We run rehabilitation wards and a pool of loan machines for home use, and our own workshop pays for every repair.
We need a bed-top knee continuous passive motion (CPM) machine, which slowly bends and straightens a patient's knee after surgery.

1. Volume: 300 a year. Price aim: 9,000 yuan each, delivered.
2. It carries a leg of up to 25 kg, left or right.
3. It moves the knee from straight to 120 degrees, for every patient, in one run without resetting.
4. Speed is adjustable, and reaches at least 1.5 degrees a second with the full load.
5. It fits adults with 380 to 460 mm from knee to ankle. The thigh length adjusts by at least 80 mm.
6. The foot can be held at several angles over at least 40 degrees, and turned in and out over at least 30 degrees.
7. It reverses when the knee resists, at a setting from 5 to 25 N m.
8. The patient can stop it from the bed. After a stop or a power cut the leg stays where it is, and nothing moves until staff restart it.
9. It lies on a 900 mm wide mattress. Closed up for storage, it is at most 1,400 mm long and 360 mm wide.
10. Mass: 20 kg at most.
11. Supply: 220 V, 50 Hz, GB 1002 outlet, 70 W at most. IP20, and IEC 60601-1.
12. It runs up to eight hours a day, and is wiped with disinfectant between patients. Whatever touches the patient comes off for cleaning.
13. Our technicians must be able to open it with hand tools, even when it has failed in mid-movement.

The maker should have a general metalworking shop (cutting, machining, bending, welding, assembly) and regular suppliers for castings, plastics, plating, upholstery, springs, electronics and standard parts.

---

**What a heavy, straight leg asks for**

The hardest moment is a 25 kg leg lying almost straight. The leg weighs 245 N and the moving frame about 65 N. The knee must also be pushed against its own stiffness.

A motor at the knee would need about 50 N m there. It would load one side of the frame, add weight at the highest joint, and need a brake to hold the leg in a power cut. I drive from the ankle instead. A carriage runs along the bed and pushes the lower end of the calf frame, the thigh frame turns on a hip pivot, and the knee folds between them.

For the longest leg, near straight, the knee rises about 2 mm for each millimetre of carriage travel, and the leg's centre of mass about half that. So the weight takes about 310 N. A knee resistance of 20 N m adds about 200 N, which makes 510 N. I rate the drive at 520 N.

**Why one run stops short of 120 degrees**

The carriage has 412 mm between its buffers and uses 404 mm. With the hip pivot drawn out 165 mm, that takes the shortest thigh from 0 to 108 degrees. The longest thigh gets 0 to 93. With the hip pushed in, the shortest thigh works from 56 to 120.

Taking every leg from 0 to 120 in one run needs about 575 mm of travel. The closed machine would grow from 1,249 mm to about 1,420 mm, over the storage limit. I keep the short base and let the hip slide 340 mm by hand. Item 3 is therefore missed. To meet it, drive, cover and base must be lengthened for 575 mm after all, with the screw laid flatter so that the carriage clears the chassis, and the flap under the patient shortened by 40 mm: 1,420 - 40 = 1,380 mm closed. The added mass has to be worked out.

**A screw that holds the leg by itself**

A belt would be quicker but would need a brake. A Tr16x4 screw at about 35 % efficiency can't be driven backwards, because that is under 50 %.

- Torque: 520 N x 4 mm / (2π x 0.35) = 0.95 N m. The 42 mm planetary gear motor gives 1.5 N m.
- Speed: 160 rpm under load x 4 mm = 10.7 mm/s; I count on 10.5.
- Power: 24 V x 1.85 A = 44 W, from a 65 W medical supply.

The bronze nut sits in a milled aluminium carriage with four sintered bushes on two ground 12 mm guides. The guides are screwed down in blind seats, so end plates and guides form one frame. The head plate's bearing and motor pillar seats are milled in one set-up, which keeps motor and screw in line.

A stainless pin on each side of the carriage passes through a slot in the cover. At the driver's upper limit of 660 N, each pin takes 330 N at 25.5 mm from the carriage. On its 10 mm shank that is about 86 MPa.

**A leg frame that stays one link while the foot is set**

Each 5 x 18 mm steel strut is screwed to a plate that is fast to the ankle disc. The foot turns separately between those plates, so setting it changes neither the knee's range nor the support of the leg. At rated force a strut sees 260 N x 121 mm = 31 N m at its root, or 117 MPa. R5 corners blend it into its head there.

The strut's moment on the ankle is 260 N x 166 mm = 43 N m. A hardened 6 mm dowel at 16 mm radius carries it in shear at about 95 MPa. The 16 x 1.5 mm ankle tubes would reach about 240 MPa at 660 N, so they are 42CrMo4 and not mild steel.

The thigh arms are bent 12 mm S355 rod. They carry the thigh tubes 74 mm off the hip axis, so the cradle lies above the hip pivot when the leg is down. The hip barrel rests practically on the mattress, which takes the weight there.

Rods slide in turned sleeves and are clamped by M6 hand knobs. With 1.5 N m by hand, a knob presses with about 1,250 N and holds about 375 N by friction, against up to 360 N. That margin is thin. The knob's tip must therefore enter one of a row of holes in each rod and tube, and the strength that these leave has to be worked out.

Knees and ankles turn on 10 mm shoulder screws in plastic bushes. An 8 mm pin in an arc groove stops the knee at -5 and 125 degrees. The foot locks in three seats 25 degrees apart and swivels 20 degrees each way.

**Processes for 300 a year**

An injection mould for a 741 mm cover would weigh on the price at this volume. I vacuum-form it in 3 mm flame-retardant ABS over one raised tool, then rout the openings. Forming asks for 3 degrees of draft. It also scatters in size, so the control panel lies on a 2 mm foam gasket and has 4 mm holes for M3 screws.

The chassis, panel, braces and struts are laser-cut, and bent where needed. Sleeves, discs and pins are turned, arms are bent from bar and tube, and the welded frames are chromed afterwards. None of these needs a mould.

The leg lies on closed-cell foam in rolled aluminium shells. Two screws free each shell with its pad and cuff. The soft covers are cut from imitation leather sheet and sewn, and the cuffs, straps, slings and flap close with hook-and-loop tape.

**Three ways to turn back, one way to restart**

A touchless sensor in one knee reads the angle, and the stroke reverses at the angles set on two knobs. The controller also works out the knee's torque from motor current, angle and encoder, and reverses when it rises by the set amount.

Reed switches reverse the carriage at the ends of the slot. Final limit switches cut the motor about 3.5 mm later, just before polyurethane buffers stop the carriage. The patient's hand switch and the panel's stop button hold a relay. A press, a pulled plug or a power cut drops it, and only the start button brings it back.

The switches stand on the end plates, and the carriage carries only their magnets and striker, so no cable follows it. Only the knee sensor's coiled lead moves with the leg. Motor, screw, supply, switches, bearings, wheels and knobs are bought.

**Building it, and opening it when it is stuck**

Pan and electrics come first, then the complete drive unit, the wiring and a trial run. Cover, strut pins, panel and welded base follow, then the hip, the leg frame, the struts and the shoe.

The strut pins have 13 mm flats outside the cover. Once the struts are off, they unscrew at any point of the stroke, so the cover lifts off with a dead drive.

**Against the brief**

1. Price: not costed. The formed cover, laser-cut sheet, bent bar and bought drive parts serve it.
2. Leg of 25 kg, either side: drive and frame are sized for it, but bending with torsion in the thigh arms, and fatigue at the strut pins' 9 mm necks, have yet to be worked out; to be tested. The sockets and two setting knobs are on one side only, so for one of the two legs they face the other leg, which could turn a knob or knock a plug. They need a guard, which isn't drawn yet.
3. 0 to 120 degrees in one run: missed. It takes two hip settings, and the longest thigh gets 93 degrees in one run.
4. Speed: met by calculation. The slowest point is carriage speed over thigh length, 10.5 / 370 = 0.028 rad/s, or 1.6 degrees a second, which is a thin margin. Near straight the same carriage speed gives about 6, so the controller must slow down there; to be tested.
5. Leg lengths: met, with 380 to 521 mm from knee to ankle and 98 mm of thigh adjustment. With the longest thigh, a calf pushed in to 340 mm would let the heel touch the cover at full flexion. So a 126 mm aluminium bar stands on the cross pin in each ankle tube and stops the calf rod at 380 mm, the shortest leg asked for. The ankle then stays 159 mm up, the heel reaches at most 56 mm below it at any foot angle, and the cover is 95 mm high there: 159 - 56 - 95 = 8 mm clear.
6. Foot: met, 50 and 40 degrees.
7. Reversing at 5 to 25 N m: to be tested. The longest, heaviest leg at 25 N m needs about 555 N, above the rating and just under the driver's lowest limit of 560 N. Rating and limit must be raised, and pins, struts and clamps worked out again for them. At 5 N m, with the longest thigh upright, the knee adds only 5 / 0.37 = 14 N, or about 0.05 A. If the screw's friction hides that, the struts need a force sensor.
8. Stop and restart: met by screw and relay. Hold: met by the screw, but missed in part at the hand clamps, which have only 4 % in hand until their tips enter holes. Their grip is to be tested.
9. Size: met, 1,249 x 322 mm. With the longer travel the length comes to about 1,380 mm, to be confirmed once that is drawn.
10. Mass: met, about 17 kg without the longer travel; to be confirmed on a scale.
11. Supply: met, 220 V and rated at 70 W; at the driver's limit the motor takes 24 V x 2.1 A = 50 W, which leaves 20 W for the board and the supply's own loss. The higher driver limit will take part of that, so the input must be worked out again with it. IP20 and IEC 60601-1 are to be tested. The rubber lips leave a 6.6 mm gap in each slot.
12. Daily running: to be tested. Cleaning: met. Shells, pads, cuffs and shoe come off. Glued to their tubes, the flap under the patient and the slings round the leg frame's sleeves could only be wiped, so hook-and-loop tape holds both. The slings peel off the sleeves, where the hook halves stay. The flap's two tabs pass round the hip arms and close on its underside. The hip bushes have no seals and must not be flooded.
13. Opening after a failure: met.

**Still open**

The model that follows has none of these yet, and they all hold up its release:
- for the patient's safety: the clamp holes, and the guard over knobs and plugs
- for the wards' needs: the longer travel, and the higher driver limit

design.py (build123d, millimetres) builds the pieces and their assembly, and ends with product, the parts list, where each made piece names the folder of its shop programs. Its other words: bodies: what moves as one, the first standing still; joins: how the copies of a body hold; joints: a tree, each at 0 in the pose drawn; stops: copies that meet at the end of a range; loops: pins that close a linkage; couples: gears, screws, belts and cables; followers: pushed along until they touch; cables: drawn only; order: each copy with the way it comes from, and how far; show: about six seconds of the product at work; bends: pressed aside as the other moves; carries: the load of its use; yearly: how many are made in a year; spec: the ratings, loads, sizes and flows of such a product; drives: what moves each axis; tools: tool points with their payload; unit: two parts of one bought reducer or screw. Part 1 of 5:

FILE: design.py
"""Bed-top knee CPM machine: one screw-driven carriage folds a telescopic leg frame."""
import functools
from math import asin, atan2, cos, degrees, hypot, radians, sin, tan

from build123d import *


SIDES = (-1, 1)  # near, far

# ---- Linkage
HIP_X, HIP_Z = 780, 31
KNEE_X, KNEE_Z = 878, 287
THIGH_TILT, CALF_TILT, FOOT_TILT = 81, 9, 20  # tubes from level, sole from upright
CALF = 446  # knee to ankle
STRUT, STRUT_OFFSET = 166, 8  # ankle to carriage pin, along and under the sole
THIGH_Y, CALF_Y = 132, 112  # planes of the tubes
THIGH_OFFSET = 17  # the thigh tube passes the knee's axis
SLOPE = 3.8  # of the slots and the screw
FLEXION = 180 - THIGH_TILT + CALF_TILT
FLEXION_MIN, FLEXION_MAX, ANKLE_SWING, FOOT_SWING = -5, 125, 25, 20
STROKE, OVERRUN = (-243, 169), 4  # to the final limits and the buffers; the reed switches act so much earlier
HIP_OUT, HIP_SLIDE = 165, 340  # setting at which the stroke straightens the knee; that for the longest leg

# ---- Housing and panel
HOUSING_X, HOUSING_Y, HOUSING_Z = (-17, 724), 95, 6
WALL, DRAFT = 3, 3
HOUSING_CORNERS, HOUSING_EDGE = (18, 32), 10
DECK = [(-25, 112), (232, 109), (660, 85)]  # three points of the deck's crown
DECK_END = (735, 67)
HUMP_Y, HUMP_DRAFT, HUMP_EDGE, HUMP_ROOT = 83, 3, 5, 1
HUMP_X, HUMP_TOP, HUMP_CREST, HUMP_FALL = -7, 148, 180, 37
PANEL_X, PANEL_Z, PANEL_TILT = 77, 134.5, 10  # a point of the face under the panel
PANEL_T, PANEL_L, PANEL_HEM_Z = 1, 144, 113
PANEL_R, PANEL_GAP, GASKET_T, PANEL_HOLE = 4, 1.3, 2, 4  # the foam gasket and the wide holes take up the forming's scatter
PANEL_SCREWS_X, PANEL_SCREW_Z = (18, 142), 116.5
INSERT_D, PANEL_EARTH_AT, CONNECTOR_AT = 4, (-25, 20), (-8, -10)
RING_T, TOOTHED_T, EARTH_NUT_T = 0.8, 0.5, 3.2  # ring terminals, toothed washers and nuts on the earth studs
SPEED_AT, ANGLE_AT, STOP_AT, START_AT = (-30, -56), (14, -48), (-7, 48), (19, 48)  # on the panel
ANGLE_TICKS, ANGLE_STEP, ANGLE_SCALE = 13, 24, (18, 22)  # one for each 10 degrees of flexion
WINDOW_X, WINDOW_L, WINDOW_W = 69, 80, 138  # under the panel
SLOT_X, SLOT_W = (225, 670), 18
LIP_L, LIP_W, LIP_T, LIP_GAP = 464, 14, 3, 6.6
CASE_SCREWS_X, CASE_SCREW_Z = [53 + 204 * k for k in range(4)], 13.5
NOTCH_W, NOTCH_Z = 112, 66  # for the mains fittings
BAY_X, BAY_W, BAY_Z, BAY_LAP = 170, 72, 73, 5  # in the far side, where the pan carries sockets and setting knobs
BAY_PITCH, SOCKET_Z, SETTING_Z = 36, 32, 58

# ---- Base
RAIL_Y, RAIL_Z, RAIL_D, RAIL_WALL, RAIL_IN = 135, 12, 16, 0.8, 15
FOOT_SLEEVE_X, FOOT_SLEEVE_D, HIP_SLEEVE_X, HIP_SLEEVE_D, BASE_SLEEVE_L = 0, 20, 701, 24, 60
BASE_KNOB_AT, RAIL_SCREW_AT, RAIL_SCREW_DIP = 14, 50, 30  # from the sleeve's mouth
RAIL_SCREW_SPOT, RAIL_SCREW_SINK = 7, 0.6  # its tip keys the rail and stays clear of the hip arm
BOSS_D, BOSS_H, BOSS_SINK, BOSS_FLAT = 12, 3, 1, 16  # lengthens a knob's thread in a thin sleeve
PLAY, PRESS, LEAD_IN = 0.2, 0.02, 0.5  # of telescopes, pins and seats
BAR_X, BAR_W, BAR_T, BAR_MITRE, BAR_SCREW_Y = (20, 674), 20, 5, 55, 60  # cross bars
WHEEL_X, WHEEL_Z, WHEEL_D, WHEEL_W = -72, 41, 54, 20
WHEEL_ARM_D, WHEEL_ARM_BEND_X, WHEEL_ARM_IN = 10, -22, 150  # length inside
EYE_D, EYE_W, AXLE_D, AXLE_THREAD, GRIP_D, GRIP_BORE = 20, 14, 12, 8, 24, 11.6
AXLE_Y = RAIL_Y - EYE_W / 2
PAN_T, PAN_R, PAN_X1, PAN_SIDE_X, PAN_SIDE_Z = 1.5, 1.5, 719, (20, 691), 22  # chassis
PAN_END_W, PAN_END_Z = 124, 70
PAN_Z = BAR_T + PAN_T
BAR_SINK = 11.2  # head of ISO 10642 M5
GLAND_AT, FUSES_AT, ROCKER_AT = (45, 55), [(27, 34), (20, 56)], (0, 32)  # y, z on the foot end
SUPPLY_AT, SUPPLY_HOLES, EARTH_AT = (81, 44), (74, 62), (10, 44)
BOARD_AT, BOARD_L, BOARD_W, BOARD_T, BOARD_HOLES, STANDOFF = (82, -54), 96, 64, 1.6, (88, 56), 8
CLIPS_X, CLIP_Y, CLIP_Z = (260, 430, 600), -77, 3
# Plugs on the board, no two alike: middle of the row, poles, pitch
PLUGS = {"supply": (-33, 25, 2, 3.96), "motor": (-33, -25, 2, 2.5), "encoder": (30, -15, 4, 2.5), "head": (-17, -25, 5, 2.5), "tail": (1, -25, 6, 2.5),
         "bay": (26, 25, 7, 2.5), "panel": (-2, 25, 8, 2.5)}
MAINS_PLUG_AT, HAND_SWITCH_AT = (-300, -20, 12), (1040, 250, 15)
COILS_AT, COIL_D, COIL_R, COIL_PITCH, COIL_TURNS = [(860, 250, 14), (560, 195, 14)], 3, 12, 6, 14  # of the hand switch's and the knee sensor's lead
GLUE = 0.05  # film between the slings' tape and the sleeves; round the hip arms, the flap's play

# ---- Drive: lengths along the screw from the strut pins, heights from its axis
DROP = 8  # screw under the strut pins
SCREW_D, LEAD = 16, 4  # Tr16x4, ISO 2904
GUIDE_D, GUIDE_Y, GUIDE_BUSH_D, GUIDE_BUSH_L = 12, 45, 16, 20
CARRIAGE_S, CARRIAGE_Y, CARRIAGE_H, CARRIAGE_WING, CARRIAGE_TOP_Y = (-20, 24), 78, (-20, 22), -12, 38
NUT_D, NUT_L, NUT_FLANGE, NUT_FLANGE_T, NUT_FLATS, NUT_PCD = 28, 44, 48, 10, 38, 38
PLATE_T, PLATE_W, PLATE_TOP, PLATE_SCREW_Y = 18, 116, 18, 40
HEAD_S, TAIL_S = -301, 217  # outer faces of the end plates
HEAD_BEARING = TAIL_BEARING = (10, 26, 8)  # 6000; the journals lie under the thread's root of 11.5
SHIM_D, SHIM_T = 14, 1  # each side of the thrust bearing
GUIDE_IN, PILLAR_IN, PILLAR_BORE = 11, 3, 6.5  # depths of their seats in the end plates
COVER_T, COVER_W, COVER_BORE, COVER_HOLES = 3, (52, 36), 22, (40, 22)
JOURNAL_L, DRIVE_END_L = 16, 13
COUPLING_S, COUPLING_D, COUPLING_L, COUPLING_HUB = -340, 25, 30, 10
MOTOR_S, MOTOR_PLATE, MOTOR_PLATE_T, MOTOR_PLATE_IN = -349, (110, 44), 5, 2
SWITCH_Y, STRIKER_T, STRIKER_SCREWS_Y = 26, 2, (14, 30)
SWITCH_TRIP = 2  # lever travel of a final limit at the stroke's end; it opens at 1.5 and has 2.7
REED_L, REED_W, REED_BAR, REED_FLANGE, REED_HOLES = 23, 14, 6, 3, 14  # flange reed switch and its magnet
REED_Y, REED_S, REED_RANGE, REED_SET = -24, (-277, 200), 12, 1  # their faces; each is set in its slots
BUFFER_D, BUFFER_L = 20, 6  # they touch at the stroke's end and give 0.2 at the stall, so the lever keeps 0.5 in hand
PIN_D, PIN_SHANK, PIN_PILOT_L, PIN_THREAD, PIN_SHANK_L, PIN_JOURNAL, PIN_FLATS = 16, 10, 7, 8, 19, 10, 13
NECK_D, NECK_Z, NECK_R = 9, (7, 15), 1.5  # of the strut pin: it parts the lips, and stops 10 short of the slot's end

# ---- Hip
HIP_ARM_D, HIP_ARM_WALL, HIP_ARM_BEND, HIP_ARM_END_X = 14, 2.5, 25, 300  # wall and length inside
BARREL_D, BARREL_L, BARREL_CAP_T, BARREL_SCREW_R = 42, 124, 3, 14
BARREL_Z = (RAIL_Z + HIP_Z) / 2
HIP_BUSH_D, HIP_BUSH_L, BARREL_GRUB_Y, BARREL_PORT_D = 18, 12, 35, 7
SPOOL_D, SPOOL_BORE, SPOOL_WEB, SPOOL_SCREW_Y, SPOOL_SCREW_L = 17, 12.1, 2, 12, 14
FLAP_T, FLAP_END_X, FLAP_RAMP_X, FLAP_Y, FLAP_TAB_Y, FLAP_CORNER = 3, 1150, 895, 150, (68, 104), 50
GUARD_W, GUARD_X, GUARD_R = 100, 852, 16

# ---- Leg frame
ROD_D, TUBE_D, TUBE_WALL = 12, 16, 1.5
BEND = 1.5  # centre-line radius of rod and tube bends, in diameters
SLEEVE_L, SLEEVE_D, SLEEVE_WAIST, SLEEVE_COLLAR, SLEEVE_KNOB = 146, 24, 20, 30, 12
THIGH_SLEEVE_U, CALF_SLEEVE_U, CALF_KNOB_DIP = 66, 143, 9  # from the knee
THIGH_ARM_KINK_X, THIGH_ARM_U, THIGH_ARM_END_U = 816, 224, 142  # end
THIGH_ROD_U, THIGH_ROD_TIP, THIGH_ROD_TIP_D = 138, 35, 10
THIGH_ROD_SEAT, THIGH_ROD_GRIP = -4, 14  # its full diameter runs on past the knee's axis, and the pressed neck carries no bending
CALF_ROD_U, CALF_ROD_SEAT, CALF_ROD_PIN = 235, 11, 20
CALF_MIN = 380  # knee to ankle, where the calf rods meet the stops in the ankle tubes
TUBE_U, TUBE_SEAT, TUBE_PIN_AT, TUBE_PIN_L, CALF_BORE_L = 250, 10, 17, 20, 115
SEAT_SPARE = 0.5  # behind a pinned rod or tube, which its spring pin draws into line
KNEE_D, KNEE_INNER_T, KNEE_RIM, KNEE_CONE, KNEE_T, KNEE_CAP_D = 58, 18, 17, 24, 28, 38
DIAL_D, DIAL_T, DIAL_TICKS, DIAL_STEP = 33, 1, 18, 10
STOP_PIN_R, STOP_PIN_ANGLE, STOP_PIN_D, STOP_PIN_L, STOP_GROOVE = 21, 240, 8, 24, 5.5  # of the knees, on the side away from the thigh rod
ANKLE_PIN_R, ANKLE_PIN_D, ANKLE_PIN_L, ANKLE_PIN_IN, ANKLE_GROOVE = 16, 6, 20, 16, 3.5  # it also dowels the strut plate
SENSOR_D, SENSOR_T, SENSOR_EAR_T, SENSOR_HOLES, SENSOR_ANGLE = 24, 8, 3, 36, 210  # on the far knee; its lead leaves at that angle
# Knees and ankles turn on shoulder screws, ISO 7379
PIVOT_D = 10  # shoulder diameter, h8
PIVOT_L = 16  # shoulder length, +0.25 / 0
PIVOT_M = 8  # thread, major diameter
PIVOT_PITCH = 1.25  # thread pitch
PIVOT_B = 13  # thread length below the shoulder, neck included
PIVOT_NECK = 6.25  # neck diameter between thread and shoulder
PIVOT_NECKW = 2.8  # neck length, without thread
PIVOT_RELIEF = 2  # grinding relief under the head, where the shoulder doesn't guide
PIVOT_HEAD = 16  # head diameter
PIVOT_K = 7  # head height
PIVOT_HEX = 5  # hexagon socket, across flats
PIVOT_SOCKET = 4.2  # socket depth
PIVOT_PILOT, PIVOT_BUSH_D, BUSH_FLANGE, END_PLAY = 4, 12, 1, 0.2  # so much of the shoulder sits in a bored seat
KNEE_PILOT = 5  # deeper at the knees, so that the screw's head stays clear of the sensor
PIVOT_GRIP, KNEE_GRIP = PIVOT_L - PIVOT_PILOT, PIVOT_L - KNEE_PILOT
KNEE_INNER_Y = CALF_Y - KNEE_INNER_T / 2
KNEE_OUTER_Y = KNEE_INNER_Y + KNEE_INNER_T + BUSH_FLANGE + END_PLAY / 2
ANKLE_D, ANKLE_Y, ANKLE_RIM, ANKLE_T, ANKLE_FACE_D = 50, 89, 32, 37, 43  # from the end of its spigot
STRUT_PLATE_T, SPIGOT_D, SPIGOT_PLAY = 4, 20, 0.15  # the strut's plate sits on the ankle disc's spigot, with play enough for its dowel to go in
DISC_SCREW_R, DISC_SCREW_ANGLES, DISC_SCREW_L, DISC_SCREW_HOLE = 18, (-55, 125), 16, 6  # they hold it there; angles from the strut
LOCK_R, LOCK_THREAD, LOCK_SEAT, LOCK_PLAY, LOCK_IN, LOCK_GAP = 18, 8, 6, 0.1, 6.5, 1
LOCK_HOLE, LOCK_RELIEF_L = 8.5, 9  # its way through the strut plate and into the disc's face
LOCK_HEAD_D, LOCK_HEAD_L, LOCK_NECK_D, LOCK_NECK_L, LOCK_KNURL = 27, 14, 18, 15, 0.4  # the head's rim is knurled so deep
KNOB_D, KNOB_H, KNOB_BOSS, KNOB_STUD, FOOT_KNOB_STUD = 38, 13, 2, 8, 10
BRACE_T, BRACE_W, BRACE_R, BRACE_SCREW_Y = 4, 30, 9, 25
SHELL_T, SHELL_WRAP, CUSHION_T = 1.5, 75, 8  # inside the pads
LEATHER, PAD_T, BINDING_T, BINDING_W, SLING_W, SLING_R = 2, 4, 1.5, 6, 78, 20
PIPING_T, PIPING_W = 1, 4  # along the slings' edges and round the shoe's windows
CLOSURE_T, TAB_W, TAB_WRAP = 4, 50, 50  # hook-and-loop tape, closed; the cuffs' tabs on the far side
SLING_TAPE_L, SLING_TAPE_TURN = 70, 50  # along the sleeves; its middle, in degrees up from their outer sides
FLAP_TAPE_W, FLAP_TAPE_L, FLAP_TAPE_AT = 30, 30, 81  # under the flap's ramp; its upper end from the ramp's foot
# Cradles: plane of the tubes, belly under them, half of its flat; pad's half width, radius, edge height, ends from the knee; the brace from the pad's middle
THIGH_PAD_U, CALF_PAD_U = (34, 200), (120, 298)
THIGH_CRADLE = dict(y=THIGH_Y, belly=54, flat=62, half=92, r=46, edge=22, ends=THIGH_PAD_U, brace=(sum(THIGH_PAD_U) - SLEEVE_L) / 2 - THIGH_SLEEVE_U)
CALF_CRADLE = dict(y=CALF_Y, belly=27, flat=50, half=68, r=24, edge=20, ends=CALF_PAD_U, brace=CALF_SLEEVE_U - (sum(CALF_PAD_U) - SLEEVE_L) / 2)
CUFF_W, CUFF_CROWN, CUFF_LAP = 94, 3, 17
PATCH_W, PATCH_WRAP, PATCH_T = 54, 72, 1  # stitched on the cuff; degrees down its near side
THIGH_CUFF = dict(u=35, high=122, tilt=35)  # crown: from the knee, over the tubes, lean
CALF_CUFF = dict(u=219, high=84, tilt=7)

# ---- Foot: w along the sole from the ankle to the toes, n up from it
YOKE_T, YOKE_N, YOKE_W, YOKE_TOP = 3, -30, (-23, 25), 26  # it turns between the strut plates, and its heel end leaves their nuts free
QUADRANT_T = PIVOT_GRIP - END_PLAY - BUSH_FLANGE - YOKE_T
YOKE_Y = ANKLE_Y - BUSH_FLANGE - QUADRANT_T
TEE_W, TEE_N, TEE_R = -36, 17, 9
TEE_Y = ANKLE_Y + STRUT_PLATE_T
STRUT_T, STRUT_W, STRUT_Y, STRUT_JOGGLE_AT, STRUT_JOGGLE_L, STRUT_BUSH_D = 5, 18, 101, 64, 32, 12
STRUT_ROOT_R = 5  # blends the bar into its head, where each stroke bends it most
STRUT_PLAY = 0.6  # along its pin, so that the dome nut leaves the thickest plate free
SWIVEL_R, SWIVEL_D, TONGUE_W, TONGUE_FAN = 108, 12, 50, 92
SWIVEL_L, SWIVEL_PLAY = 5.2, 0.4  # its bush seats on the foot plate round the nut's hole, and leaves the yoke free
SOLE_Y, SOLE_HEEL_R, SOLE_TOE_AT, SOLE_TOE_L, SOLE_TOE_LIFT, SOLE_TOE_R = 46, 44, 150, 48, 7, 20
FOOT_PLATE_T, SOLE_T, INSOLE_T = 3, 4, 1.5
UPPER_TOP, ANKLE_STRAP_FRONT, ANKLE_STRAP_LAP = 98, 51, 50  # lap in degrees
STRAP_W, STRAP_R, STRAP_LEG, STRAP_TILT, STRAP_BACK = 28, 16, 30, 35, 50  # the last: what is turned back over the instep
LOOP_L, LOOP_BAR, LOOP_DROP = 15, 3, 22
UPPER_EDGE = [(8, 60), (44, 62), (78, 40), (94, 29), (134, 8)]  # w, n
UPPER_WINDOW = [(20, -15, 5), (90, -15, 5), (74, 7, 30), (38, 16, 14)]  # w, n, radius
STRAP_CROWNS = [(121, 28), (71, 56)]
HEEL_PAD_W, HEEL_PAD_T = (24, 86), 6


def polar(r, angle):
    return r * cos(radians(angle)), r * sin(radians(angle))


def frame(origin, x_dir, z_dir):
    return Plane(origin=origin, x_dir=x_dir, z_dir=z_dir).location


def point(place, x=0, y=0, z=0):
    return (place * Pos(x, y, z)).position


def way(place, x=0, y=0, z=0):
    return point(place, x, y, z) - place.position


def outward(side, x, y, z):
    """A round piece on a cross axis, with its z pointing away from the middle plane."""
    return frame((x, side * y, z), (1, 0, 0), (0, side, 0))


def lengthwise(x, y, z, sense=1):
    """A piece with its z along the link and its x across it."""
    return frame((x, y, z), (0, 1, 0), (sense, 0, 0))


def radial(r, z, angle=0):
    """On the side of a round piece, looking out."""
    return Rot(0, 0, angle) * frame((r, 0, z), (0, 0, 1), (1, 0, 0))


THIGH_FRAME = Pos(KNEE_X, 0, KNEE_Z) * Rot(0, 180 - THIGH_TILT, 0)  # x from the knee to the hip
CALF_FRAME = Pos(KNEE_X, 0, KNEE_Z) * Rot(0, -CALF_TILT, 0)  # x from the ankle to the knee
FOOT_FRAME = Pos(point(CALF_FRAME, -CALF)) * Rot(0, 90 - FOOT_TILT, 0)  # x from the toes to the heel
PIN = point(FOOT_FRAME, STRUT, 0, -STRUT_OFFSET)
DRIVE = Pos(PIN) * Rot(0, SLOPE, 0) * Pos(0, 0, -DROP)
HUMP_FRAME = Pos(PANEL_X, 0, PANEL_Z) * Rot(0, -PANEL_TILT, 0)
PANEL_FRAME = HUMP_FRAME * Pos(0, 0, PANEL_GAP)
END_WALL = Pos(HOUSING_X[0] + WALL, 0, HOUSING_Z) * Rot(0, DRAFT, 0) * frame((0, 0, -HOUSING_Z), (0, -1, 0), (-1, 0, 0))
ACROSS = Rot(0, 0, 90)  # a sheet piece whose length runs across the leg
LOCK_ANGLE = FOOT_TILT - CALF_TILT - 90  # where the lock knob sits on the ankle disc


def side_wall(side, x, z, under=0):
    """On the housing's drafted side, or under it, looking out."""
    return Pos(x, side * HOUSING_Y, HOUSING_Z) * Rot(side * DRAFT, 0, 0) * outward(side, 0, -under, z - HOUSING_Z)


def hump_wall(side, x, z, over=0):
    """On the hump's drafted side, looking out."""
    spot = point(HUMP_FRAME.inverse(), x, 0, z)
    return HUMP_FRAME * Pos(0, side * HUMP_Y, 0) * Rot(side * HUMP_DRAFT, 0, 0) * outward(side, spot.X, over, spot.Z)


def grid(length, width):
    return [(i * length / 2, j * width / 2) for i in SIDES for j in SIDES]


def over_pan(s):
    """Height of the screw's axis over the pan at s, square to the screw."""
    return (point(DRIVE, s).Z - PAN_Z) / cos(radians(SLOPE))


# ---- Features that many pieces share
UP = (Align.CENTER, Align.CENTER, Align.MIN)
DOWN = (Align.CENTER, Align.CENTER, Align.MAX)
PITCH = {3: 0.5, 4: 0.7, 5: 0.8, 6: 1, 8: 1.25, 10: 1.5}


def bore(d, depth):
    """A hole down from each current location."""
    Cylinder(d / 2, depth, align=DOWN, mode=Mode.SUBTRACT)


def countersink(d, size=LEAD_IN):
    """A 45 degree lead into a hole at each current location."""
    Cone(d / 2, d / 2 + size, size, align=DOWN, mode=Mode.SUBTRACT)


def seat(d, depth):
    bore(d, depth)
    countersink(d)


def tapped(d, depth):
    """A blind thread down from each current location, with the room that the tap needs."""
    bore(d, depth)
    bore(d - PITCH[d], depth + 2 * PITCH[d])


def boss_flat(d, z):
    """The flat for a knob's boss on a sleeve of diameter d."""
    with Locations(radial(d / 2 - BOSS_SINK, z)):
        Box(BOSS_FLAT, d, d, align=UP, mode=Mode.SUBTRACT)


def chamfered(profile):
    """The corners of an outline; a third number breaks that corner."""
    corners = []
    for before, (r, z, *size), after in zip(profile[-1:] + profile[:-1], profile, profile[1:] + profile[:1]):
        if not size:
            corners.append((r, z))
        for other in (before, after) * len(size):
            share = size[0] / hypot(other[0] - r, other[1] - z)
            corners.append((r + (other[0] - r) * share, z + (other[1] - z) * share))
    return corners


def turned(profile):
    """An outline of radii and heights, revolved about z."""
    with BuildPart() as piece:
        with BuildSketch(Plane.XZ):
            with BuildLine():
                Polyline(chamfered(profile), close=True)
            make_face()
        revolve(axis=Axis.Z)
    return piece.part


def ring(outside, inside, length, edge=0):
    """The outline of a plain or bored cylinder."""
    size = (edge,) * bool(edge)
    lead = size * bool(inside)
    return [(inside / 2, 0, *lead), (outside / 2, 0, *size), (outside / 2, length, *size), (inside / 2, length, *lead)]


def bent(points, d, wall=0, r=None):
    """Rod or tube through the corner points."""
    with BuildPart() as piece:
        with BuildLine() as path:
            FilletPolyline(points, radius=r or BEND * d)
        with BuildSketch(Plane(points[0], z_dir=Vector(points[1]) - Vector(points[0]))):
            Circle(d / 2)
            if wall:
                Circle(d / 2 - wall, mode=Mode.SUBTRACT)
        sweep(path=path.line)
    return piece.part


class Fold:
    """A run of bends in a sheet: (straight before it, angle, inside radius) for each; a positive angle folds up."""

    def __init__(self, t, *steps):
        self.bends, self.end = [], 0
        for straight, angle, r in steps:
            k = 0.38 if r <= t else 0.43 if r <= 3 * t else 0.5
            allowance = radians(abs(angle)) * (r + k * t)
            self.bends.append((self.end + straight, allowance, angle, r, k))
            self.end += straight + allowance


def setback(r, angle):
    return r * tan(radians(abs(angle) / 2))


def folded(flat, t, *runs):
    """A flat blank of thickness t, bent up by its runs: (Fold, the direction in which it leaves the base)."""
    reach = 2000

    def between(faces, a, b):
        window = Face.make_rect(b - a, reach, Plane(((a + b) / 2, 0, 0)))
        return [piece for face in faces for piece in (face.intersect(window) or Compound([])).faces()]

    base, solids = flat.faces(), []
    for fold, heading in runs:
        place = Rot(0, 0, heading)
        faces = [place.inverse() * face for face in base]
        base = [place * face for face in between(faces, -reach, fold.bends[0][0])]
        for (start, allowance, angle, r, _), stop in zip(fold.bends, [b[0] for b in fold.bends[1:]] + [reach]):
            centre = (start, 0, t + r if angle > 0 else -r)
            for box in (face.bounding_box() for face in between(faces, start + 0.01, start + allowance - 0.01)):
                section = Face.make_rect(box.size.Y, t, Plane((start, box.center().Y, t / 2), x_dir=(0, 1, 0), z_dir=(1, 0, 0)))
                solids.append(place * Solid.revolve(section, abs(angle), Axis(centre, (0, -angle, 0))))
            place = place * Pos(centre) * Rot(0, -angle, 0) * Pos(-start - allowance, 0, -centre[2])
            solids += [place * Solid.extrude(face, (0, 0, t)) for face in between(faces, start + allowance, stop)]
    first, *rest = [Solid.extrude(face, (0, 0, t)) for face in base] + solids
    return first.fuse(*rest, tol=1e-4).clean() if rest else first


def sheet(blank):
    """A piece that is only cut and bent."""
    with BuildPart() as piece:
        add(folded(*blank))
    return piece.part


def both_ways(fold):
    return (fold, 0), (fold, 180)


def outline(corners):
    """A face from its corners; a third number rounds that corner."""
    face = Face(Wire.make_polygon([c[:2] for c in corners]))
    for x, y, *radius in corners:
        if radius:
            face = face.fillet_2d(radius[0], [face.vertices().sort_by_distance((x, y, 0))[0]])
    return face if face.normal_at().Z > 0 else -face


def arc_slot(r, start, end, width):
    """A slot with round ends about the origin, from one angle to another."""
    middle, half = (start + end) / 2, width / 2
    sides = [Edge.make_three_point_arc(*[polar(r + k * half, a) for a in (start, middle, end)]) for k in SIDES]
    ends = [Edge.make_three_point_arc(polar(r - half, a), Vector(polar(r, a)) + Vector(polar(half, a + turn)), polar(r + half, a)) for a, turn in ((start, -90), (end, 90))]
    return Face(Wire(sides + ends))


def symmetric(corners):
    """The right half of an outline, with its mirror image."""
    return corners + [(-x, *rest) for x, *rest in corners[::-1]]


SW_L = 27.8  # body length
SW_H = 15.9  # body height
SW_T = 10.3  # body thickness
SW_HOLE = 3.1  # mounting holes
SW_HX = 22.2  # holes' distance along the body
SW_HY = 10.3  # holes' distance across the body
SW_PLUNGER = 6.3  # plunger's place along the body, from its middle
SW_FREE = 10.75  # plunger's top above the body's middle, free
SW_TAB = 4.8  # width of the push-on terminals
SW_TAB_T = 0.5  # terminals' thickness
SW_TAB_L = 8  # terminals' length
SW_HINGE = -11.5  # lever's hinge along the body, from its middle
SW_TILT = 6.89  # lever's slope when free
SW_LEVER = 26  # lever's length from its hinge to its tip or to the roller's axis
SW_ROLLER = 0  # roller's diameter, 0 for a plain lever


def make_sw_body():
    mid = SW_T / 2
    with BuildPart() as body:
        with Locations((0, 0, mid)):
            Box(SW_L, SW_H, SW_T)
        fillet(body.edges().filter_by(Axis.Z), 1)
        with Locations(*[(SW_HINGE, SW_H / 2 + 0.2, z) for z in (1.2, SW_T - 1.2)]):
            Box(3, 2, 2.4)  # ears that hold the lever's pin
        with Locations((SW_HINGE, SW_H / 2 + 0.25, mid)):
            Cylinder(0.8, SW_T - 2, mode=Mode.SUBTRACT)
        with Locations(*[(s * SW_HX / 2, -s * SW_HY / 2, mid) for s in (-1, 1)]):
            Cylinder(SW_HOLE / 2, SW_T, mode=Mode.SUBTRACT)
        with Locations((0, 0, SW_T)):
            Box(14, 8, 0.5, mode=Mode.SUBTRACT)  # the sunk field for the ratings
        with Locations(Location((SW_PLUNGER, SW_H / 2, mid), (90, 0, 0))):
            Cylinder(2, 12, mode=Mode.SUBTRACT)
        with Locations((-9, -SW_H / 2 - SW_TAB_L / 2 + 0.5, mid)):
            Box(SW_TAB_T, SW_TAB_L + 1, SW_TAB)  # common
        with Locations(*[(SW_L / 2 + SW_TAB_L / 2 - 0.5, y, mid) for y in (4.5, -1.5)]):
            Box(SW_TAB_L + 1, SW_TAB_T, SW_TAB)  # normally closed, normally open
        with Locations(Location((-9, -SW_H / 2 - SW_TAB_L + 3, mid), (0, 90, 0))):
            Cylinder(0.8, 3, mode=Mode.SUBTRACT)
        with Locations(Location((SW_L / 2 + SW_TAB_L - 3, 1.5, mid), (90, 0, 0))):
            Cylinder(0.8, 9, mode=Mode.SUBTRACT)
    return body.part


def make_sw_lever():
    hinge, mid = SW_H / 2 + 0.25, SW_T / 2
    with BuildPart() as lever:
        with Locations((SW_HINGE, hinge, mid)):
            Cylinder(0.7, SW_T - 2.2)  # the pin that it swings on
        with Locations(Location((SW_HINGE, hinge, mid), (0, 0, SW_TILT))):
            with Locations((SW_LEVER / 2, 0.65, 0)):
                Box(SW_LEVER, 0.5, 4.4)
            if SW_ROLLER:
                with Locations(*[(SW_LEVER, 0.4 + SW_ROLLER / 4 + 0.5, z) for z in (-1.95, 1.95)]):
                    Box(3, SW_ROLLER / 2 + 1, 0.5)  # cheeks
                with Locations((SW_LEVER, 1.2 + SW_ROLLER / 2, 0)):
                    Cylinder(SW_ROLLER / 2, 3.2)  # the roller, which turns on its rivet
                    Cylinder(0.8, 5)
        with Locations(Location((SW_PLUNGER, SW_FREE + 0.1, mid), (90, 0, 0))):
            Cylinder(1.5, 4, align=(Align.CENTER, Align.CENTER, Align.MIN))  # the plunger, which goes down with the lever
    return lever.part


GM_D = 42  # gearbox diameter
GM_MOTOR = 41.8  # motor diameter
GM_GEAR = 41.5  # gearbox length, longer with each stage
GM_CAN = 67  # motor length behind it
GM_ENC = 14  # encoder behind the motor
GM_SHAFT = 8  # shaft diameter
GM_FLAT = 7  # shaft thickness at the flat
GM_CUT = 16  # length of the flat
GM_E = 22  # shaft length from the front face
GM_BOSS = 25  # centring boss diameter
GM_BH = 2.5  # centring boss height
GM_PCD = 32  # bolt circle
GM_N = 4  # tapped holes
GM_MS = 4  # thread of the holes
GM_DEEP = 8  # depth of the holes


def make_gm_gearbox():
    with BuildPart() as box:
        with Locations((0, 0, -GM_GEAR / 2)):
            Cylinder(GM_D / 2, GM_GEAR)
        chamfer(box.edges(), 0.4)
        with BuildSketch(Plane.XY.offset(-GM_DEEP - 1), Plane.XY.offset(2 - GM_GEAR)):
            Circle(GM_D / 2)
            Circle(GM_D / 2 - 0.4, mode=Mode.SUBTRACT)
        extrude(amount=0.5, mode=Mode.SUBTRACT)  # joints of front cover, ring gear and motor flange
        with Locations((0, 0, GM_BH / 2)):
            Cylinder(GM_BOSS / 2, GM_BH)
        with PolarLocations(GM_PCD / 2, GM_N, 45):
            Cylinder(GM_MS / 2, 2 * GM_DEEP, mode=Mode.SUBTRACT)
        Cylinder(GM_SHAFT / 2 + 0.1, 2 * GM_DEEP, mode=Mode.SUBTRACT)
    return box.part


def make_gm_motor():
    end = -GM_GEAR - GM_CAN
    with BuildPart() as motor:
        with Locations((0, 0, end + GM_CAN / 2)):
            Cylinder(GM_MOTOR / 2, GM_CAN)
        fillet(motor.edges().group_by(Axis.Z)[0], GM_MOTOR * 0.03)
        with Locations((0, 0, end + GM_CAN * 0.45)):
            Cylinder(GM_MOTOR / 2 + 0.08, GM_CAN * 0.6)  # flux ring rolled round the can
        if GM_ENC:
            with Locations((0, 0, end - GM_ENC / 2)):
                Cylinder(GM_MOTOR * 0.45, GM_ENC)  # encoder under its cap
            with Locations((0, -GM_MOTOR * 0.2, end - GM_ENC - 2)):
                Box(15, 5, 5)  # six-way plug
            with Locations((0, -GM_MOTOR * 0.2, end - GM_ENC - 3)):
                Box(13, 3.6, 4, mode=Mode.SUBTRACT)
        else:
            with Locations((0, 0, end - 1)):
                Cylinder(GM_MOTOR * 0.16, 2)  # rear bearing
            with Locations((GM_MOTOR * 0.33, 0, end - 2.5), (-GM_MOTOR * 0.33, 0, end - 2.5)):
                Box(0.5, GM_MOTOR * 0.09, 7)  # terminals
    return motor.part


def make_gm_shaft():
    with BuildPart() as shaft:
        with Locations((0, 0, (GM_E - GM_DEEP) / 2)):
            Cylinder(GM_SHAFT / 2, GM_E + GM_DEEP)
        chamfer(shaft.edges().group_by(Axis.Z)[-1], 0.4)
        with Locations((GM_FLAT, 0, GM_E - GM_CUT / 2)):
            Box(GM_SHAFT, GM_SHAFT, GM_CUT, mode=Mode.SUBTRACT)  # the flat
    return shaft.part


PSU_L = 99  # length
PSU_W = 82  # width
PSU_H = 30  # height
PSU_HOLES = [[-37.0, -31.0], [-37.0, 31.0], [37.0, -31.0], [37.0, 31.0]]  # threaded holes in the base, x and y
PSU_THREAD = 3  # their thread
PSU_SCREW_IN = 2  # how deep a screw may enter the base
PSU_ENDS = 5  # screw terminals
PSU_PITCH = 9.5  # terminals, centre to centre
PSU_STEP = 17  # length of the terminals' end
PSU_VENTS = [8, 8]  # ventilation holes along and across
PSU_VENT_X = -8.5  # middle of the ventilation holes
PSU_FAN = []  # fan diameter; none if it cools by itself


def make_psu_supply():
    edge = PSU_L / 2 - PSU_STEP  # the cover ends here, the terminals begin
    side = -PSU_W / 2 + 3 + PSU_ENDS * PSU_PITCH / 2  # middle of the terminals
    low = Align.CENTER, Align.CENTER, Align.MIN
    with BuildPart() as supply:
        with Locations((-PSU_STEP / 2, 0, 0)):
            Box(PSU_L - PSU_STEP, PSU_W, PSU_H, align=low)
        Box(PSU_L, PSU_W, 1.5, align=low)
        with Locations((edge + PSU_STEP / 2 - 1, side, 0)):
            Box(PSU_STEP - 2, PSU_ENDS * PSU_PITCH + 1.5, PSU_H - 13, align=low)
        with Locations(*[(edge + PSU_STEP / 2 - 1, side + (k - PSU_ENDS / 2) * PSU_PITCH, 0) for k in range(PSU_ENDS + 1)]):
            Box(PSU_STEP - 2, 1.5, PSU_H - 5, align=low)
        with Locations(*[(edge + PSU_STEP / 2, side + (k + 0.5 - PSU_ENDS / 2) * PSU_PITCH, PSU_H - 13) for k in range(PSU_ENDS)]):
            Cylinder(PSU_PITCH * 0.35, 2.5, align=low)  # terminal screws
        with Locations(*[(edge + PSU_STEP / 2, side + (k + 0.5 - PSU_ENDS / 2) * PSU_PITCH, PSU_H - 10.5) for k in range(PSU_ENDS)]):
            Box(PSU_PITCH * 0.6, 1, 1.6, mode=Mode.SUBTRACT)
        with Locations(Location((edge, PSU_W / 2 - 5, PSU_H / 2), (0, 90, 0))):
            Cylinder(2.5, 4, align=low)  # trims the output voltage
        with Locations((PSU_VENT_X, 0, PSU_H)):
            with GridLocations(8, 8, *PSU_VENTS):
                Cylinder(2.5, 2, mode=Mode.SUBTRACT)
        for fan in PSU_FAN:
            with BuildSketch(Plane.XY.offset(PSU_H)):
                with Locations((-PSU_L / 2 + fan / 2 + 8, 0)):
                    for r in (1, 0.78, 0.56):
                        Circle(r * fan / 2)
                        Circle(r * fan / 2 - 4, mode=Mode.SUBTRACT)
                    Rectangle(fan, 3, mode=Mode.SUBTRACT)
                    Rectangle(3, fan, mode=Mode.SUBTRACT)
            extrude(amount=-1, mode=Mode.SUBTRACT)
        with Locations(*[(x, y, 0) for x, y in PSU_HOLES]):
            Cylinder(PSU_THREAD / 2, PSU_SCREW_IN, align=low, mode=Mode.SUBTRACT)
    return supply.part


def make_psu_terminal_cover():
    edge = PSU_L / 2 - PSU_STEP
    with BuildPart() as cover:
        with Locations((edge + 0.3, -PSU_W / 2 + 3 + PSU_ENDS * PSU_PITCH / 2, PSU_H - 0.5)):
            Box(PSU_STEP - 0.3, PSU_ENDS * PSU_PITCH + 1.5, 1.2, align=(Align.MIN, Align.CENTER, Align.MAX))
        with Locations((PSU_L / 2, -PSU_W / 2 + 3 + PSU_ENDS * PSU_PITCH / 2, PSU_H - 0.5)):
            Box(1.2, PSU_ENDS * PSU_PITCH + 1.5, 7, align=(Align.MAX, Align.CENTER, Align.MAX))
    return cover.part


ROCKER_L = 21  # rim length, in front of the panel
ROCKER_W = 24  # rim width
ROCKER_RIM = 2  # rim thickness
ROCKER_CUT_L = 19.2  # cut-out length
ROCKER_CUT_W = 22  # cut-out width
ROCKER_PANEL_MIN = 0.8  # thinnest panel
ROCKER_PANEL_MAX = 2.5  # thickest panel
ROCKER_DEPTH = 12.5  # body depth behind the panel's front, without the tabs
ROCKER_TILT = 10  # tilt of the rocker to either side
ROCKER_TAB_W = 4.8  # width of the push-on tabs
ROCKER_TAB_L = 7.5  # length of the tabs
ROCKER_TABS = [[0, -5.5], [0, 5.5], [7, -5.5], [7, 5.5]]  # tabs' places, x and y


def make_rocker_housing():
    with BuildPart() as housing:
        with Locations((0, 0, ROCKER_RIM / 2)):
            Box(ROCKER_L, ROCKER_W, ROCKER_RIM)
        fillet(housing.edges().filter_by(Axis.Z), 1)
        chamfer(housing.faces().sort_by(Axis.Z)[-1].edges(), 0.5)
        with Locations((0, 0, -ROCKER_DEPTH / 2)):
            Box(ROCKER_CUT_L - 0.3, ROCKER_CUT_W - 0.3, ROCKER_DEPTH)
        with BuildSketch(Plane.XZ):  # snap wedges at both ends; their slopes take every panel thickness
            end = ROCKER_CUT_L / 2 - 0.2
            Polygon((end, -ROCKER_PANEL_MIN), (end + 0.75, -ROCKER_PANEL_MAX - 0.4), (end, -ROCKER_DEPTH * 0.65), align=None)
            mirror(about=Plane.YZ)
        extrude(amount=ROCKER_CUT_W * 0.22, both=True)
        with Locations((0, 0, -2.5 - ROCKER_L / 10)):  # well for the rocker
            Box(ROCKER_CUT_L - 2.3, ROCKER_CUT_W - 1.7, ROCKER_L, align=(Align.CENTER, Align.CENTER, Align.MIN), mode=Mode.SUBTRACT)
        with Locations(Location((0, 0, ROCKER_RIM / 2), (90, 0, 0))):
            Cylinder(0.65, ROCKER_CUT_W - 0.8, mode=Mode.SUBTRACT)  # the rocker's pivots snap in here
        with Locations(*[(x, y, -ROCKER_DEPTH - ROCKER_TAB_L / 2) for x, y in ROCKER_TABS]):
            Box(0.8, ROCKER_TAB_W, ROCKER_TAB_L)
        with Locations(*[Location((x, y, -ROCKER_DEPTH - ROCKER_TAB_L * 0.6), (0, 90, 0)) for x, y in ROCKER_TABS]):
            Cylinder(ROCKER_TAB_W / 7, 2, mode=Mode.SUBTRACT)
    return housing.part


def make_rocker_rocker():
    r, slope = ROCKER_CUT_L / 2 - 1.3, tan(radians(ROCKER_TILT))
    top = ROCKER_RIM / 2 + 0.3  # height of the V's bottom above the pivot
    with BuildPart() as level:
        with BuildSketch(Plane.XZ):
            Circle(r)
            Polygon((0, top), (r, top + r * slope), (r, -2), (-r, -2), (-r, top + r * slope), align=None, mode=Mode.INTERSECT)
        extrude(amount=ROCKER_CUT_W / 2 - 1, both=True)
        with Locations(Location((0, 0, 0), (90, 0, 0))):
            Cylinder(0.6, ROCKER_CUT_W - 0.9)
        with BuildSketch(Plane(Location((0.55 * r, 0, top + 0.55 * r * slope), (0, -ROCKER_TILT, 0)))):
            Rectangle(r * 0.4, 0.6)  # I: on
        extrude(amount=-0.2, mode=Mode.SUBTRACT)
        with BuildSketch(Plane(Location((-0.55 * r, 0, top + 0.55 * r * slope), (0, ROCKER_TILT, 0)))):
            Circle(r * 0.2)  # O: off
            Circle(r * 0.2 - 0.5, mode=Mode.SUBTRACT)
        extrude(amount=-0.2, mode=Mode.SUBTRACT)
    with BuildPart() as rocker:
        with Locations(Location((0, 0, ROCKER_RIM / 2), (0, -ROCKER_TILT, 0))):
            add(level.part)
    return rocker.part


GLAND_D = 12  # entry thread, major diameter
GLAND_TL = 8  # length of the entry thread, from the hexagon
GLAND_RING = 1  # sealing ring under the hexagon, squeezed
GLAND_S = 15  # spanner size of body and dome nut
GLAND_H = 21  # height above the panel, tightened
GLAND_HEX = 5.0  # top of the body's hexagon above the panel
GLAND_NECK = 12.4  # neck inside the dome nut
GLAND_SEAL = 9.8  # outside of the seal
GLAND_CMAX = 7  # thickest cable
GLAND_NS = 18  # spanner size of the locknut
GLAND_NT = 5  # thickness of the locknut
GLAND_PANEL = 2  # panel between sealing ring and locknut, as drawn


def gland_helper(s, z, h):
    with BuildPart() as hexagon:
        with Locations((0, 0, z)):
            Cylinder(0.578 * s, h, align=(Align.CENTER, Align.CENTER, Align.MIN))
        chamfer(hexagon.faces().sort_by(Axis.Z)[-1].edges(), 0.05 * s)
        with BuildSketch(Plane.XY.offset(z)):
            RegularPolygon(s / 2, 6, major_radius=False)
        extrude(amount=h, mode=Mode.INTERSECT)
    return hexagon.part


def make_gland_body():
    r, top, end = GLAND_D / 2, 0.66 * GLAND_H, GLAND_RING - GLAND_TL
    with BuildPart() as body:
        add(gland_helper(GLAND_S, GLAND_RING, GLAND_HEX - GLAND_RING))
        with BuildSketch(Plane.XZ):  # entry thread below, neck for the dome nut above
            Polygon((0, end), (r - 0.7, end), (r, end + 0.7), (r, GLAND_RING + 0.5), (GLAND_NECK / 2, GLAND_RING + 0.5), (GLAND_NECK / 2, top), (0, top), align=None)
        revolve(axis=Axis.Z)
        with BuildSketch(Plane.XZ):  # cable bore, and the pocket of the seal
            Polygon((0, -GLAND_TL - 1), (GLAND_CMAX / 2 + 0.4, -GLAND_TL - 1), (GLAND_CMAX / 2 + 0.4, GLAND_HEX), (GLAND_SEAL / 2, GLAND_HEX), (GLAND_SEAL / 2, top + 1), (0, top + 1), align=None)
        revolve(axis=Axis.Z, mode=Mode.SUBTRACT)
    return body.part


def make_gland_seal():
    with BuildPart() as seal:
        with BuildSketch(Plane.XZ):
            Polygon((GLAND_CMAX / 2, GLAND_HEX), (GLAND_SEAL / 2 - 0.05, GLAND_HEX), (GLAND_SEAL / 2 - 0.05, 0.7 * GLAND_H), (GLAND_CMAX / 2 + 0.6, 0.93 * GLAND_H), (GLAND_CMAX / 2, 0.93 * GLAND_H), align=None)
        revolve(axis=Axis.Z)
        with BuildSketch():  # the sealing ring under the hexagon
            Circle(GLAND_S / 2)
            Circle(GLAND_D / 2 + 0.1, mode=Mode.SUBTRACT)
        extrude(amount=GLAND_RING)
    return seal.part


def make_gland_dome_nut():
    low, mouth = GLAND_HEX + 1, GLAND_CMAX / 2 + 0.7
    with BuildPart() as nut:
        add(gland_helper(GLAND_S, low, 0.64 * GLAND_H - low))
        with BuildSketch(Plane.XZ):  # the rounded dome
            with BuildLine():
                Polyline((0, low), (0.48 * GLAND_S, low), (0.48 * GLAND_S, 0.7 * GLAND_H))
                RadiusArc((0.48 * GLAND_S, 0.7 * GLAND_H), (mouth + 0.5, GLAND_H), -0.42 * GLAND_S)
                Polyline((mouth + 0.5, GLAND_H), (0, GLAND_H), (0, low))
            make_face()
        revolve(axis=Axis.Z)
        with BuildSketch(Plane.XZ):  # thread, then the cone that squeezes the seal
            Polygon((0, low - 1), (GLAND_NECK / 2 + 0.05, low - 1), (GLAND_NECK / 2 + 0.05, 0.67 * GLAND_H), (GLAND_SEAL / 2, 0.7 * GLAND_H + 0.1), (mouth, 0.93 * GLAND_H), (mouth, GLAND_H + 1), (0, GLAND_H + 1), align=None)
        revolve(axis=Axis.Z, mode=Mode.SUBTRACT)
    return nut.part


def make_gland_locknut():
    with BuildPart() as nut:
        add(gland_helper(GLAND_NS, GLAND_PANEL, GLAND_NT), rotation=(180, 0, 0))
        Cylinder(GLAND_D / 2 + 0.05, 4 * GLAND_H, mode=Mode.SUBTRACT)
    return nut.part


POT_D = 16.5  # body diameter
POT_DEPTH = 8.5  # body depth behind the panel
POT_BUSH = 9  # bush thread, major diameter
POT_BUSH_L = 7  # bush length from the panel's back
POT_SHAFT = 6  # shaft diameter
POT_LEN = 15  # shaft's end from the panel's back
POT_FLATS = []  # flat on a D shaft: thickness left, length
POT_SPLINES = [18]  # teeth round a splined, split shaft
POT_SPLINE_L = 7  # length of the splines and the split
POT_NUT = 11  # nut across flats
POT_PANEL = 2  # panel thickness for which the nut is drawn
POT_BUSH_FLAT = 4  # the flat that clocks the bush, from the shaft's axis along x
POT_LUG = 5  # lug spacing
POT_REACH = 17.5  # lug ends from the shaft's axis
POT_REAR_LUGS = []  # x of the built-in switch's lugs


def make_pot_body():
    with BuildPart() as body:
        with Locations((0, 0, -POT_DEPTH / 2)):
            Cylinder(POT_D / 2, POT_DEPTH)
        fillet(body.edges().sort_by(Axis.Z)[0], 0.8)
        with Locations((0, -POT_REACH / 2 + 2.5, -2.6)):  # the track's board, with the lugs riveted on
            Box(3 * POT_LUG - 1, POT_REACH - 5, 1.4)
        with Locations(*[(x, -POT_REACH / 2, -3.55) for x in (-POT_LUG, 0, POT_LUG)]):
            Box(2.2, POT_REACH, 0.5)
        with Locations(*[(x, 1 - POT_REACH, -3.55) for x in (-POT_LUG, 0, POT_LUG)]):
            Cylinder(0.6, 1, mode=Mode.SUBTRACT)
        for x in POT_REAR_LUGS:  # lugs of the built-in switch
            with Locations((x, 0, -POT_DEPTH - 2.5)):
                Box(2.2, 0.5, 5)
        with Locations((0, 0, POT_BUSH_L / 2)):
            Cylinder(POT_BUSH / 2, POT_BUSH_L)
        chamfer(body.edges().sort_by(Axis.Z)[-1], 0.3)
        with Locations((POT_BUSH_FLAT + 1, 0, 0)):
            Box(2, POT_BUSH, POT_BUSH_L, align=UP, mode=Mode.SUBTRACT)
        with Locations((0, 0, -1.5)):
            Cylinder(POT_SHAFT / 2 + 0.06, POT_BUSH_L + 2, align=(Align.CENTER, Align.CENTER, Align.MIN), mode=Mode.SUBTRACT)
    return body.part


def make_pot_shaft():
    with BuildPart() as shaft:
        with Locations((0, 0, POT_LEN / 2 - 0.7)):
            Cylinder(POT_SHAFT / 2, POT_LEN + 1.4)
        chamfer(shaft.edges().sort_by(Axis.Z)[-1], 0.5)
        for thick, length in POT_FLATS:
            with Locations((0, thick - POT_SHAFT / 2 + 5, POT_LEN - length / 2)):
                Box(10, 10, length, mode=Mode.SUBTRACT)
        for teeth in POT_SPLINES:
            with Locations((0, 0, POT_LEN - POT_SPLINE_L / 2)):
                Box(1, 10, POT_SPLINE_L, mode=Mode.SUBTRACT)  # the split lets the knob spring on
                with PolarLocations(POT_SHAFT / 2, teeth, start_angle=180 / teeth):
                    Box(0.5, 0.4, POT_SPLINE_L, mode=Mode.SUBTRACT)
    return shaft.part


def make_pot_nut():
    with BuildPart() as nut:
        with BuildSketch(Plane.XY.offset(POT_PANEL)):
            Circle(POT_NUT / 2 + 0.8)  # washer
        extrude(amount=0.5)
        with BuildSketch(Plane.XY.offset(POT_PANEL + 0.5)):
            RegularPolygon(POT_NUT / 2, 6, major_radius=False)
        extrude(amount=2)
        with Locations((0, 0, POT_PANEL)):
            Cylinder(POT_BUSH / 2 + 0.03, 10, mode=Mode.SUBTRACT)
    return nut.part


STOP_BARREL = 16  # barrel thread, major diameter
STOP_HEAD = 18  # head diameter
STOP_HEAD_H = 2  # head height
STOP_BUTTON = 12  # button diameter
STOP_RAISE = 0.3  # how far the button stands above the head
STOP_TRAVEL = 2.5  # button travel
STOP_THREAD_L = 15  # threaded length behind the panel's front
STOP_DEPTH = 26  # depth behind the panel's front, without the tabs
STOP_TABS = [[-4.0, 0], [0, 0], [4.0, 0]]  # tabs' places, x and y
STOP_TAB_L = 7  # tab length
STOP_NUT = 18  # nut across flats
STOP_PANEL = 2  # panel thickness for which the nut is drawn
STOP_RING = []  # diameter of the light ring, on lit sizes


def make_stop_body():
    with BuildPart() as body:
        with Locations((0, 0, STOP_HEAD_H / 2)):
            Cylinder(STOP_HEAD / 2, STOP_HEAD_H)
        chamfer(body.edges().sort_by(Axis.Z)[-1], 0.8)
        with Locations((0, 0, -STOP_THREAD_L / 2)):
            Cylinder(STOP_BARREL / 2, STOP_THREAD_L)
        with Locations((0, 0, -STOP_DEPTH / 2)):
            Cylinder(STOP_BARREL / 2 - 1, STOP_DEPTH)  # plastic switch block
        with Locations(*[(x, y, -STOP_DEPTH - STOP_TAB_L / 2) for x, y in STOP_TABS]):
            Box(0.5, 2.2 if STOP_BARREL < 14 else 2.8, STOP_TAB_L)
        with Locations(*[Location((x, y, -STOP_DEPTH - STOP_TAB_L + 2), (0, 90, 0)) for x, y in STOP_TABS]):
            Cylinder(0.6, 1, mode=Mode.SUBTRACT)
        for ring in STOP_RING:  # light ring round the button
            with Locations((0, 0, STOP_HEAD_H)):
                Cylinder(ring / 2, 0.5, mode=Mode.SUBTRACT)
        with Locations((0, 0, STOP_HEAD_H - 2.6 - STOP_TRAVEL)):
            Cylinder(STOP_BUTTON / 2 + 0.1, 9, align=(Align.CENTER, Align.CENTER, Align.MIN), mode=Mode.SUBTRACT)
    return body.part

def make_stop_button():
    with BuildPart() as button:
        with Locations((0, 0, STOP_HEAD_H - 2.5)):
            Cylinder(STOP_BUTTON / 2, 2.5 + STOP_RAISE, align=(Align.CENTER, Align.CENTER, Align.MIN))
        fillet(button.edges().sort_by(Axis.Z)[-1], 0.25)
    return button.part


def make_stop_nut():
    with BuildPart() as nut:
        with BuildSketch(Plane.XY.offset(-STOP_PANEL)):
            RegularPolygon(STOP_NUT / 2, 6, major_radius=False)
            Circle(STOP_BARREL / 2 + 0.04, mode=Mode.SUBTRACT)
        extrude(amount=-3)
    return nut.part


SOCKET_D = 12  # GX12: thread, pitch 1
SOCKET_FRONT = 9.5  # from the panel's back to the front end
SOCKET_BACK = 6.5  # from the panel's back to the insert's end
SOCKET_CUP = 3.5  # length of the solder cups
SOCKET_PINS_R = 2.7  # radius of the pins' circle
SOCKET_NUT = (14, 2)  # across flats, thickness
SOCKET_PLUG_L = 35  # from the panel's back to the end of the plug


def socket_pins(poles):
    return [polar(SOCKET_PINS_R, 90 + 360 * (k + 0.5) / poles) for k in range(poles)]


def make_socket(poles):
    r = SOCKET_D / 2
    with BuildPart() as socket:
        add(turned([(0, -SOCKET_BACK), (r, -SOCKET_BACK, 0.5), (r, -2), (7.5, -2), (7.5, 0), (r, 0), (r, SOCKET_FRONT, 0.4), (4.8, SOCKET_FRONT), (4.8, 1), (0, 1)]))
        with Locations(*[(x, y, -SOCKET_BACK) for x, y in socket_pins(poles)]):
            Cylinder(0.8, SOCKET_CUP, align=DOWN)
    return socket.part


def make_socket_plug():
    r, ring = SOCKET_D / 2, 4.5
    with BuildPart() as plug:
        add(turned([(0, 1), (4.65, 1, 0.4), (4.65, SOCKET_FRONT), (r, SOCKET_FRONT), (r, ring), (7.5, ring, 0.4), (7.5, 13, 0.4), (6.5, 13), (6.5, 26), (4.5, 29),
                    (4.5, SOCKET_PLUG_L, 0.5), (0, SOCKET_PLUG_L)]))
        with Locations((0, 0, ring)):
            with PolarLocations(7.5, 18):
                Cylinder(0.4, 8.5, align=UP, mode=Mode.SUBTRACT)
    return plug.part


HAND_L = 100  # hand switch, from its cord's sleeve to its face
HAND_BUTTON = (22, 6, 5)  # diameter, height over the face, depth in it


def make_hand_switch():
    (d, _, deep), r = HAND_BUTTON, HAND_SWITCH_AT[2]
    with BuildPart() as body:
        add(turned([(0, 0), (3.5, 0), (5, 20), (9, 20), (r, 70), (r, HAND_L), (d / 2 + 0.2, HAND_L), (d / 2 + 0.2, HAND_L - deep), (0, HAND_L - deep)]))
        fillet(body.edges().filter_by(GeomType.CIRCLE).group_by(SortBy.RADIUS)[-1], 3)
    return body.part


def make_hand_button():
    d, high, deep = HAND_BUTTON
    with BuildPart() as button:
        with Locations((0, 0, HAND_L - deep)):
            Cylinder(d / 2, deep + high, align=UP)
        fillet(button.edges().sort_by(Axis.Z)[-1], 3)
    return button.part


CONNECTOR = (28, 22, 8)  # length when mated, width, height


def make_panel_socket():
    length, width, high = CONNECTOR
    with BuildPart() as socket:
        with Locations((-3, 0, 0)):
            Box(length - 6, width, high, align=DOWN)
        with Locations((length / 2 - 10, 0, -high / 2)):
            Box(8, width - 2, high - 2, mode=Mode.SUBTRACT)
    return socket.part


def make_panel_plug():
    length, width, high = CONNECTOR
    with BuildPart() as plug:
        with Locations((length / 2 - 7, 0, -high / 2)):
            Box(14, width - 2.1, high - 2.1)
    return plug.part


def make_knee_sensor():
    """Its lead leaves along x."""
    with BuildPart() as sensor:
        with BuildSketch():
            SlotCenterToCenter(SENSOR_HOLES, 9, rotation=90)
            with Locations(*[(0, k * SENSOR_HOLES / 2) for k in SIDES]):
                Circle(3.4 / 2, mode=Mode.SUBTRACT)
        extrude(amount=SENSOR_EAR_T)
        add(turned([(0, 0), (SENSOR_D / 2, 0), (SENSOR_D / 2, SENSOR_T, 1.5), (0, SENSOR_T)]))
        with Locations(frame((0, 0, SENSOR_T / 2), (0, 1, 0), (1, 0, 0))):
            Cylinder(3, SENSOR_D, align=UP)  # the lead's moulded sleeve
        Cylinder(6, 4, align=UP, mode=Mode.SUBTRACT)  # room for the magnet
    return sensor.part


def make_knee_magnet():
    with BuildPart() as magnet:
        Cylinder(4.5, 3, align=UP)
        with BuildSketch():
            RegularPolygon(2.45, 6, major_radius=False)  # it keys into the pivot screw's socket
        extrude(amount=-3.5)
    return magnet.part


# ---- Housing
@functools.cache
def housing_body(under=0):
    """The housing as a solid, or what lies so far under its skin."""
    (x0, x1), low = HOUSING_X, HOUSING_Z - 10
    spread = (HOUSING_Z - low) * tan(radians(DRAFT)) - under
    with BuildPart() as deck:
        with BuildSketch(Plane.XY.offset(low)):
            y, (r0, r1) = HOUSING_Y + spread, (r + spread for r in HOUSING_CORNERS)
            add(outline([(x0 - spread, -y, r0), (x1 + spread, -y, r1), (x1 + spread, y, r1), (x0 - spread, y, r0)]))
        extrude(amount=HUMP_TOP, taper=DRAFT)
        with BuildSketch(Plane.XZ):
            with BuildLine():
                crown = ThreePointArc([(x, z - under) for x, z in DECK])
                nose = TangentArc(crown @ 1, (DECK_END[0], DECK_END[1] - under), tangent=crown % 1)
                Polyline(nose @ 1, (DECK_END[0], low - 1), (DECK[0][0], low - 1), crown @ 0)
            make_face()
        extrude(amount=2 * HOUSING_Y, both=True, mode=Mode.INTERSECT)
        tops = deck.faces().filter_by(lambda f: f.normal_at().Z > 0.8)
        fillet([e for f in tops for e in f.edges() if e.bounding_box().size.Y < HOUSING_Y or not x0 + 20 < e.center().X < x1 - 20], HOUSING_EDGE - under)
    with BuildPart() as hump:
        rise, foot = tan(radians(PANEL_TILT)), DECK[1][1] - 15
        with BuildSketch(Plane.XZ):
            add(outline([(HUMP_X - 2, foot), (HUMP_CREST + (HUMP_TOP - foot) / tan(radians(HUMP_FALL)), foot), (HUMP_CREST, HUMP_TOP, 25),
                         (PANEL_X + (HUMP_TOP - PANEL_Z) / rise, HUMP_TOP, 25), (HUMP_X, PANEL_Z - (PANEL_X - HUMP_X) * rise, 9)]))
            if under:
                offset(amount=-under)
        extrude(amount=HOUSING_Y, both=True)
        for side in SIDES:
            split(bisect_by=Plane(hump_wall(side, PANEL_X, PANEL_Z, -under)), keep=Keep.BOTTOM)
        fillet([e for e in hump.edges() if abs(e.center().Y) > HUMP_Y / 2 and e.center().Z > foot + under + 1], HUMP_EDGE - under)
    with BuildPart() as body:
        add(deck.part)
        add(hump.part)
        fillet(new_edges(deck.part, hump.part, combined=body.part), HUMP_ROOT + under)
    return body.part


SLOT_MIDDLE = (sum(SLOT_X) / 2, PIN.Z + (PIN.X - sum(SLOT_X) / 2) * tan(radians(SLOPE)))
SLOTS = [Pos(point(side_wall(s, *SLOT_MIDDLE, WALL / 2))) * Rot(90 - s * DRAFT, 0, 0) * SlotOverall(SLOT_X[1] - SLOT_X[0], SLOT_W, rotation=-SLOPE) for s in SIDES]
WINDOW = Pos(WINDOW_X, 0, PANEL_HEM_Z) * RectangleRounded(WINDOW_L, WINDOW_W, 8)


def make_housing():
    with BuildPart() as housing:
        add(housing_body())
        add(housing_body(WALL), mode=Mode.SUBTRACT)
        split(bisect_by=Plane.XY.offset(HOUSING_Z))
        for slot in SLOTS:
            extrude(slot, amount=2 * WALL, both=True, mode=Mode.SUBTRACT)
        extrude(WINDOW, amount=HUMP_TOP, mode=Mode.SUBTRACT)
        with Locations((HOUSING_X[0], 0, 0)):
            Box(20, NOTCH_W, NOTCH_Z, align=UP, mode=Mode.SUBTRACT)
        with Locations((BAY_X, HOUSING_Y, 0)):
            Box(BAY_W, 20, BAY_Z, align=UP, mode=Mode.SUBTRACT)
        with Locations(*[side_wall(s, x, CASE_SCREW_Z, -1) for s in SIDES for x in CASE_SCREWS_X]):
            bore(4.5, WALL + 2)
        with Locations(*[hump_wall(s, x, PANEL_SCREW_Z, 1) for s in SIDES for x in PANEL_SCREWS_X]):
            bore(INSERT_D, WALL + 2)
    return housing.part


def pot_hole():
    """For a potentiometer's bush, with its flat toward +y."""
    with BuildSketch() as hole:
        Circle(POT_BUSH / 2 + 0.1)
        with Locations((0, POT_BUSH_FLAT + 0.1)):
            Rectangle(POT_BUSH, POT_BUSH, align=(Align.CENTER, Align.MIN), mode=Mode.SUBTRACT)
    return hole.sketch
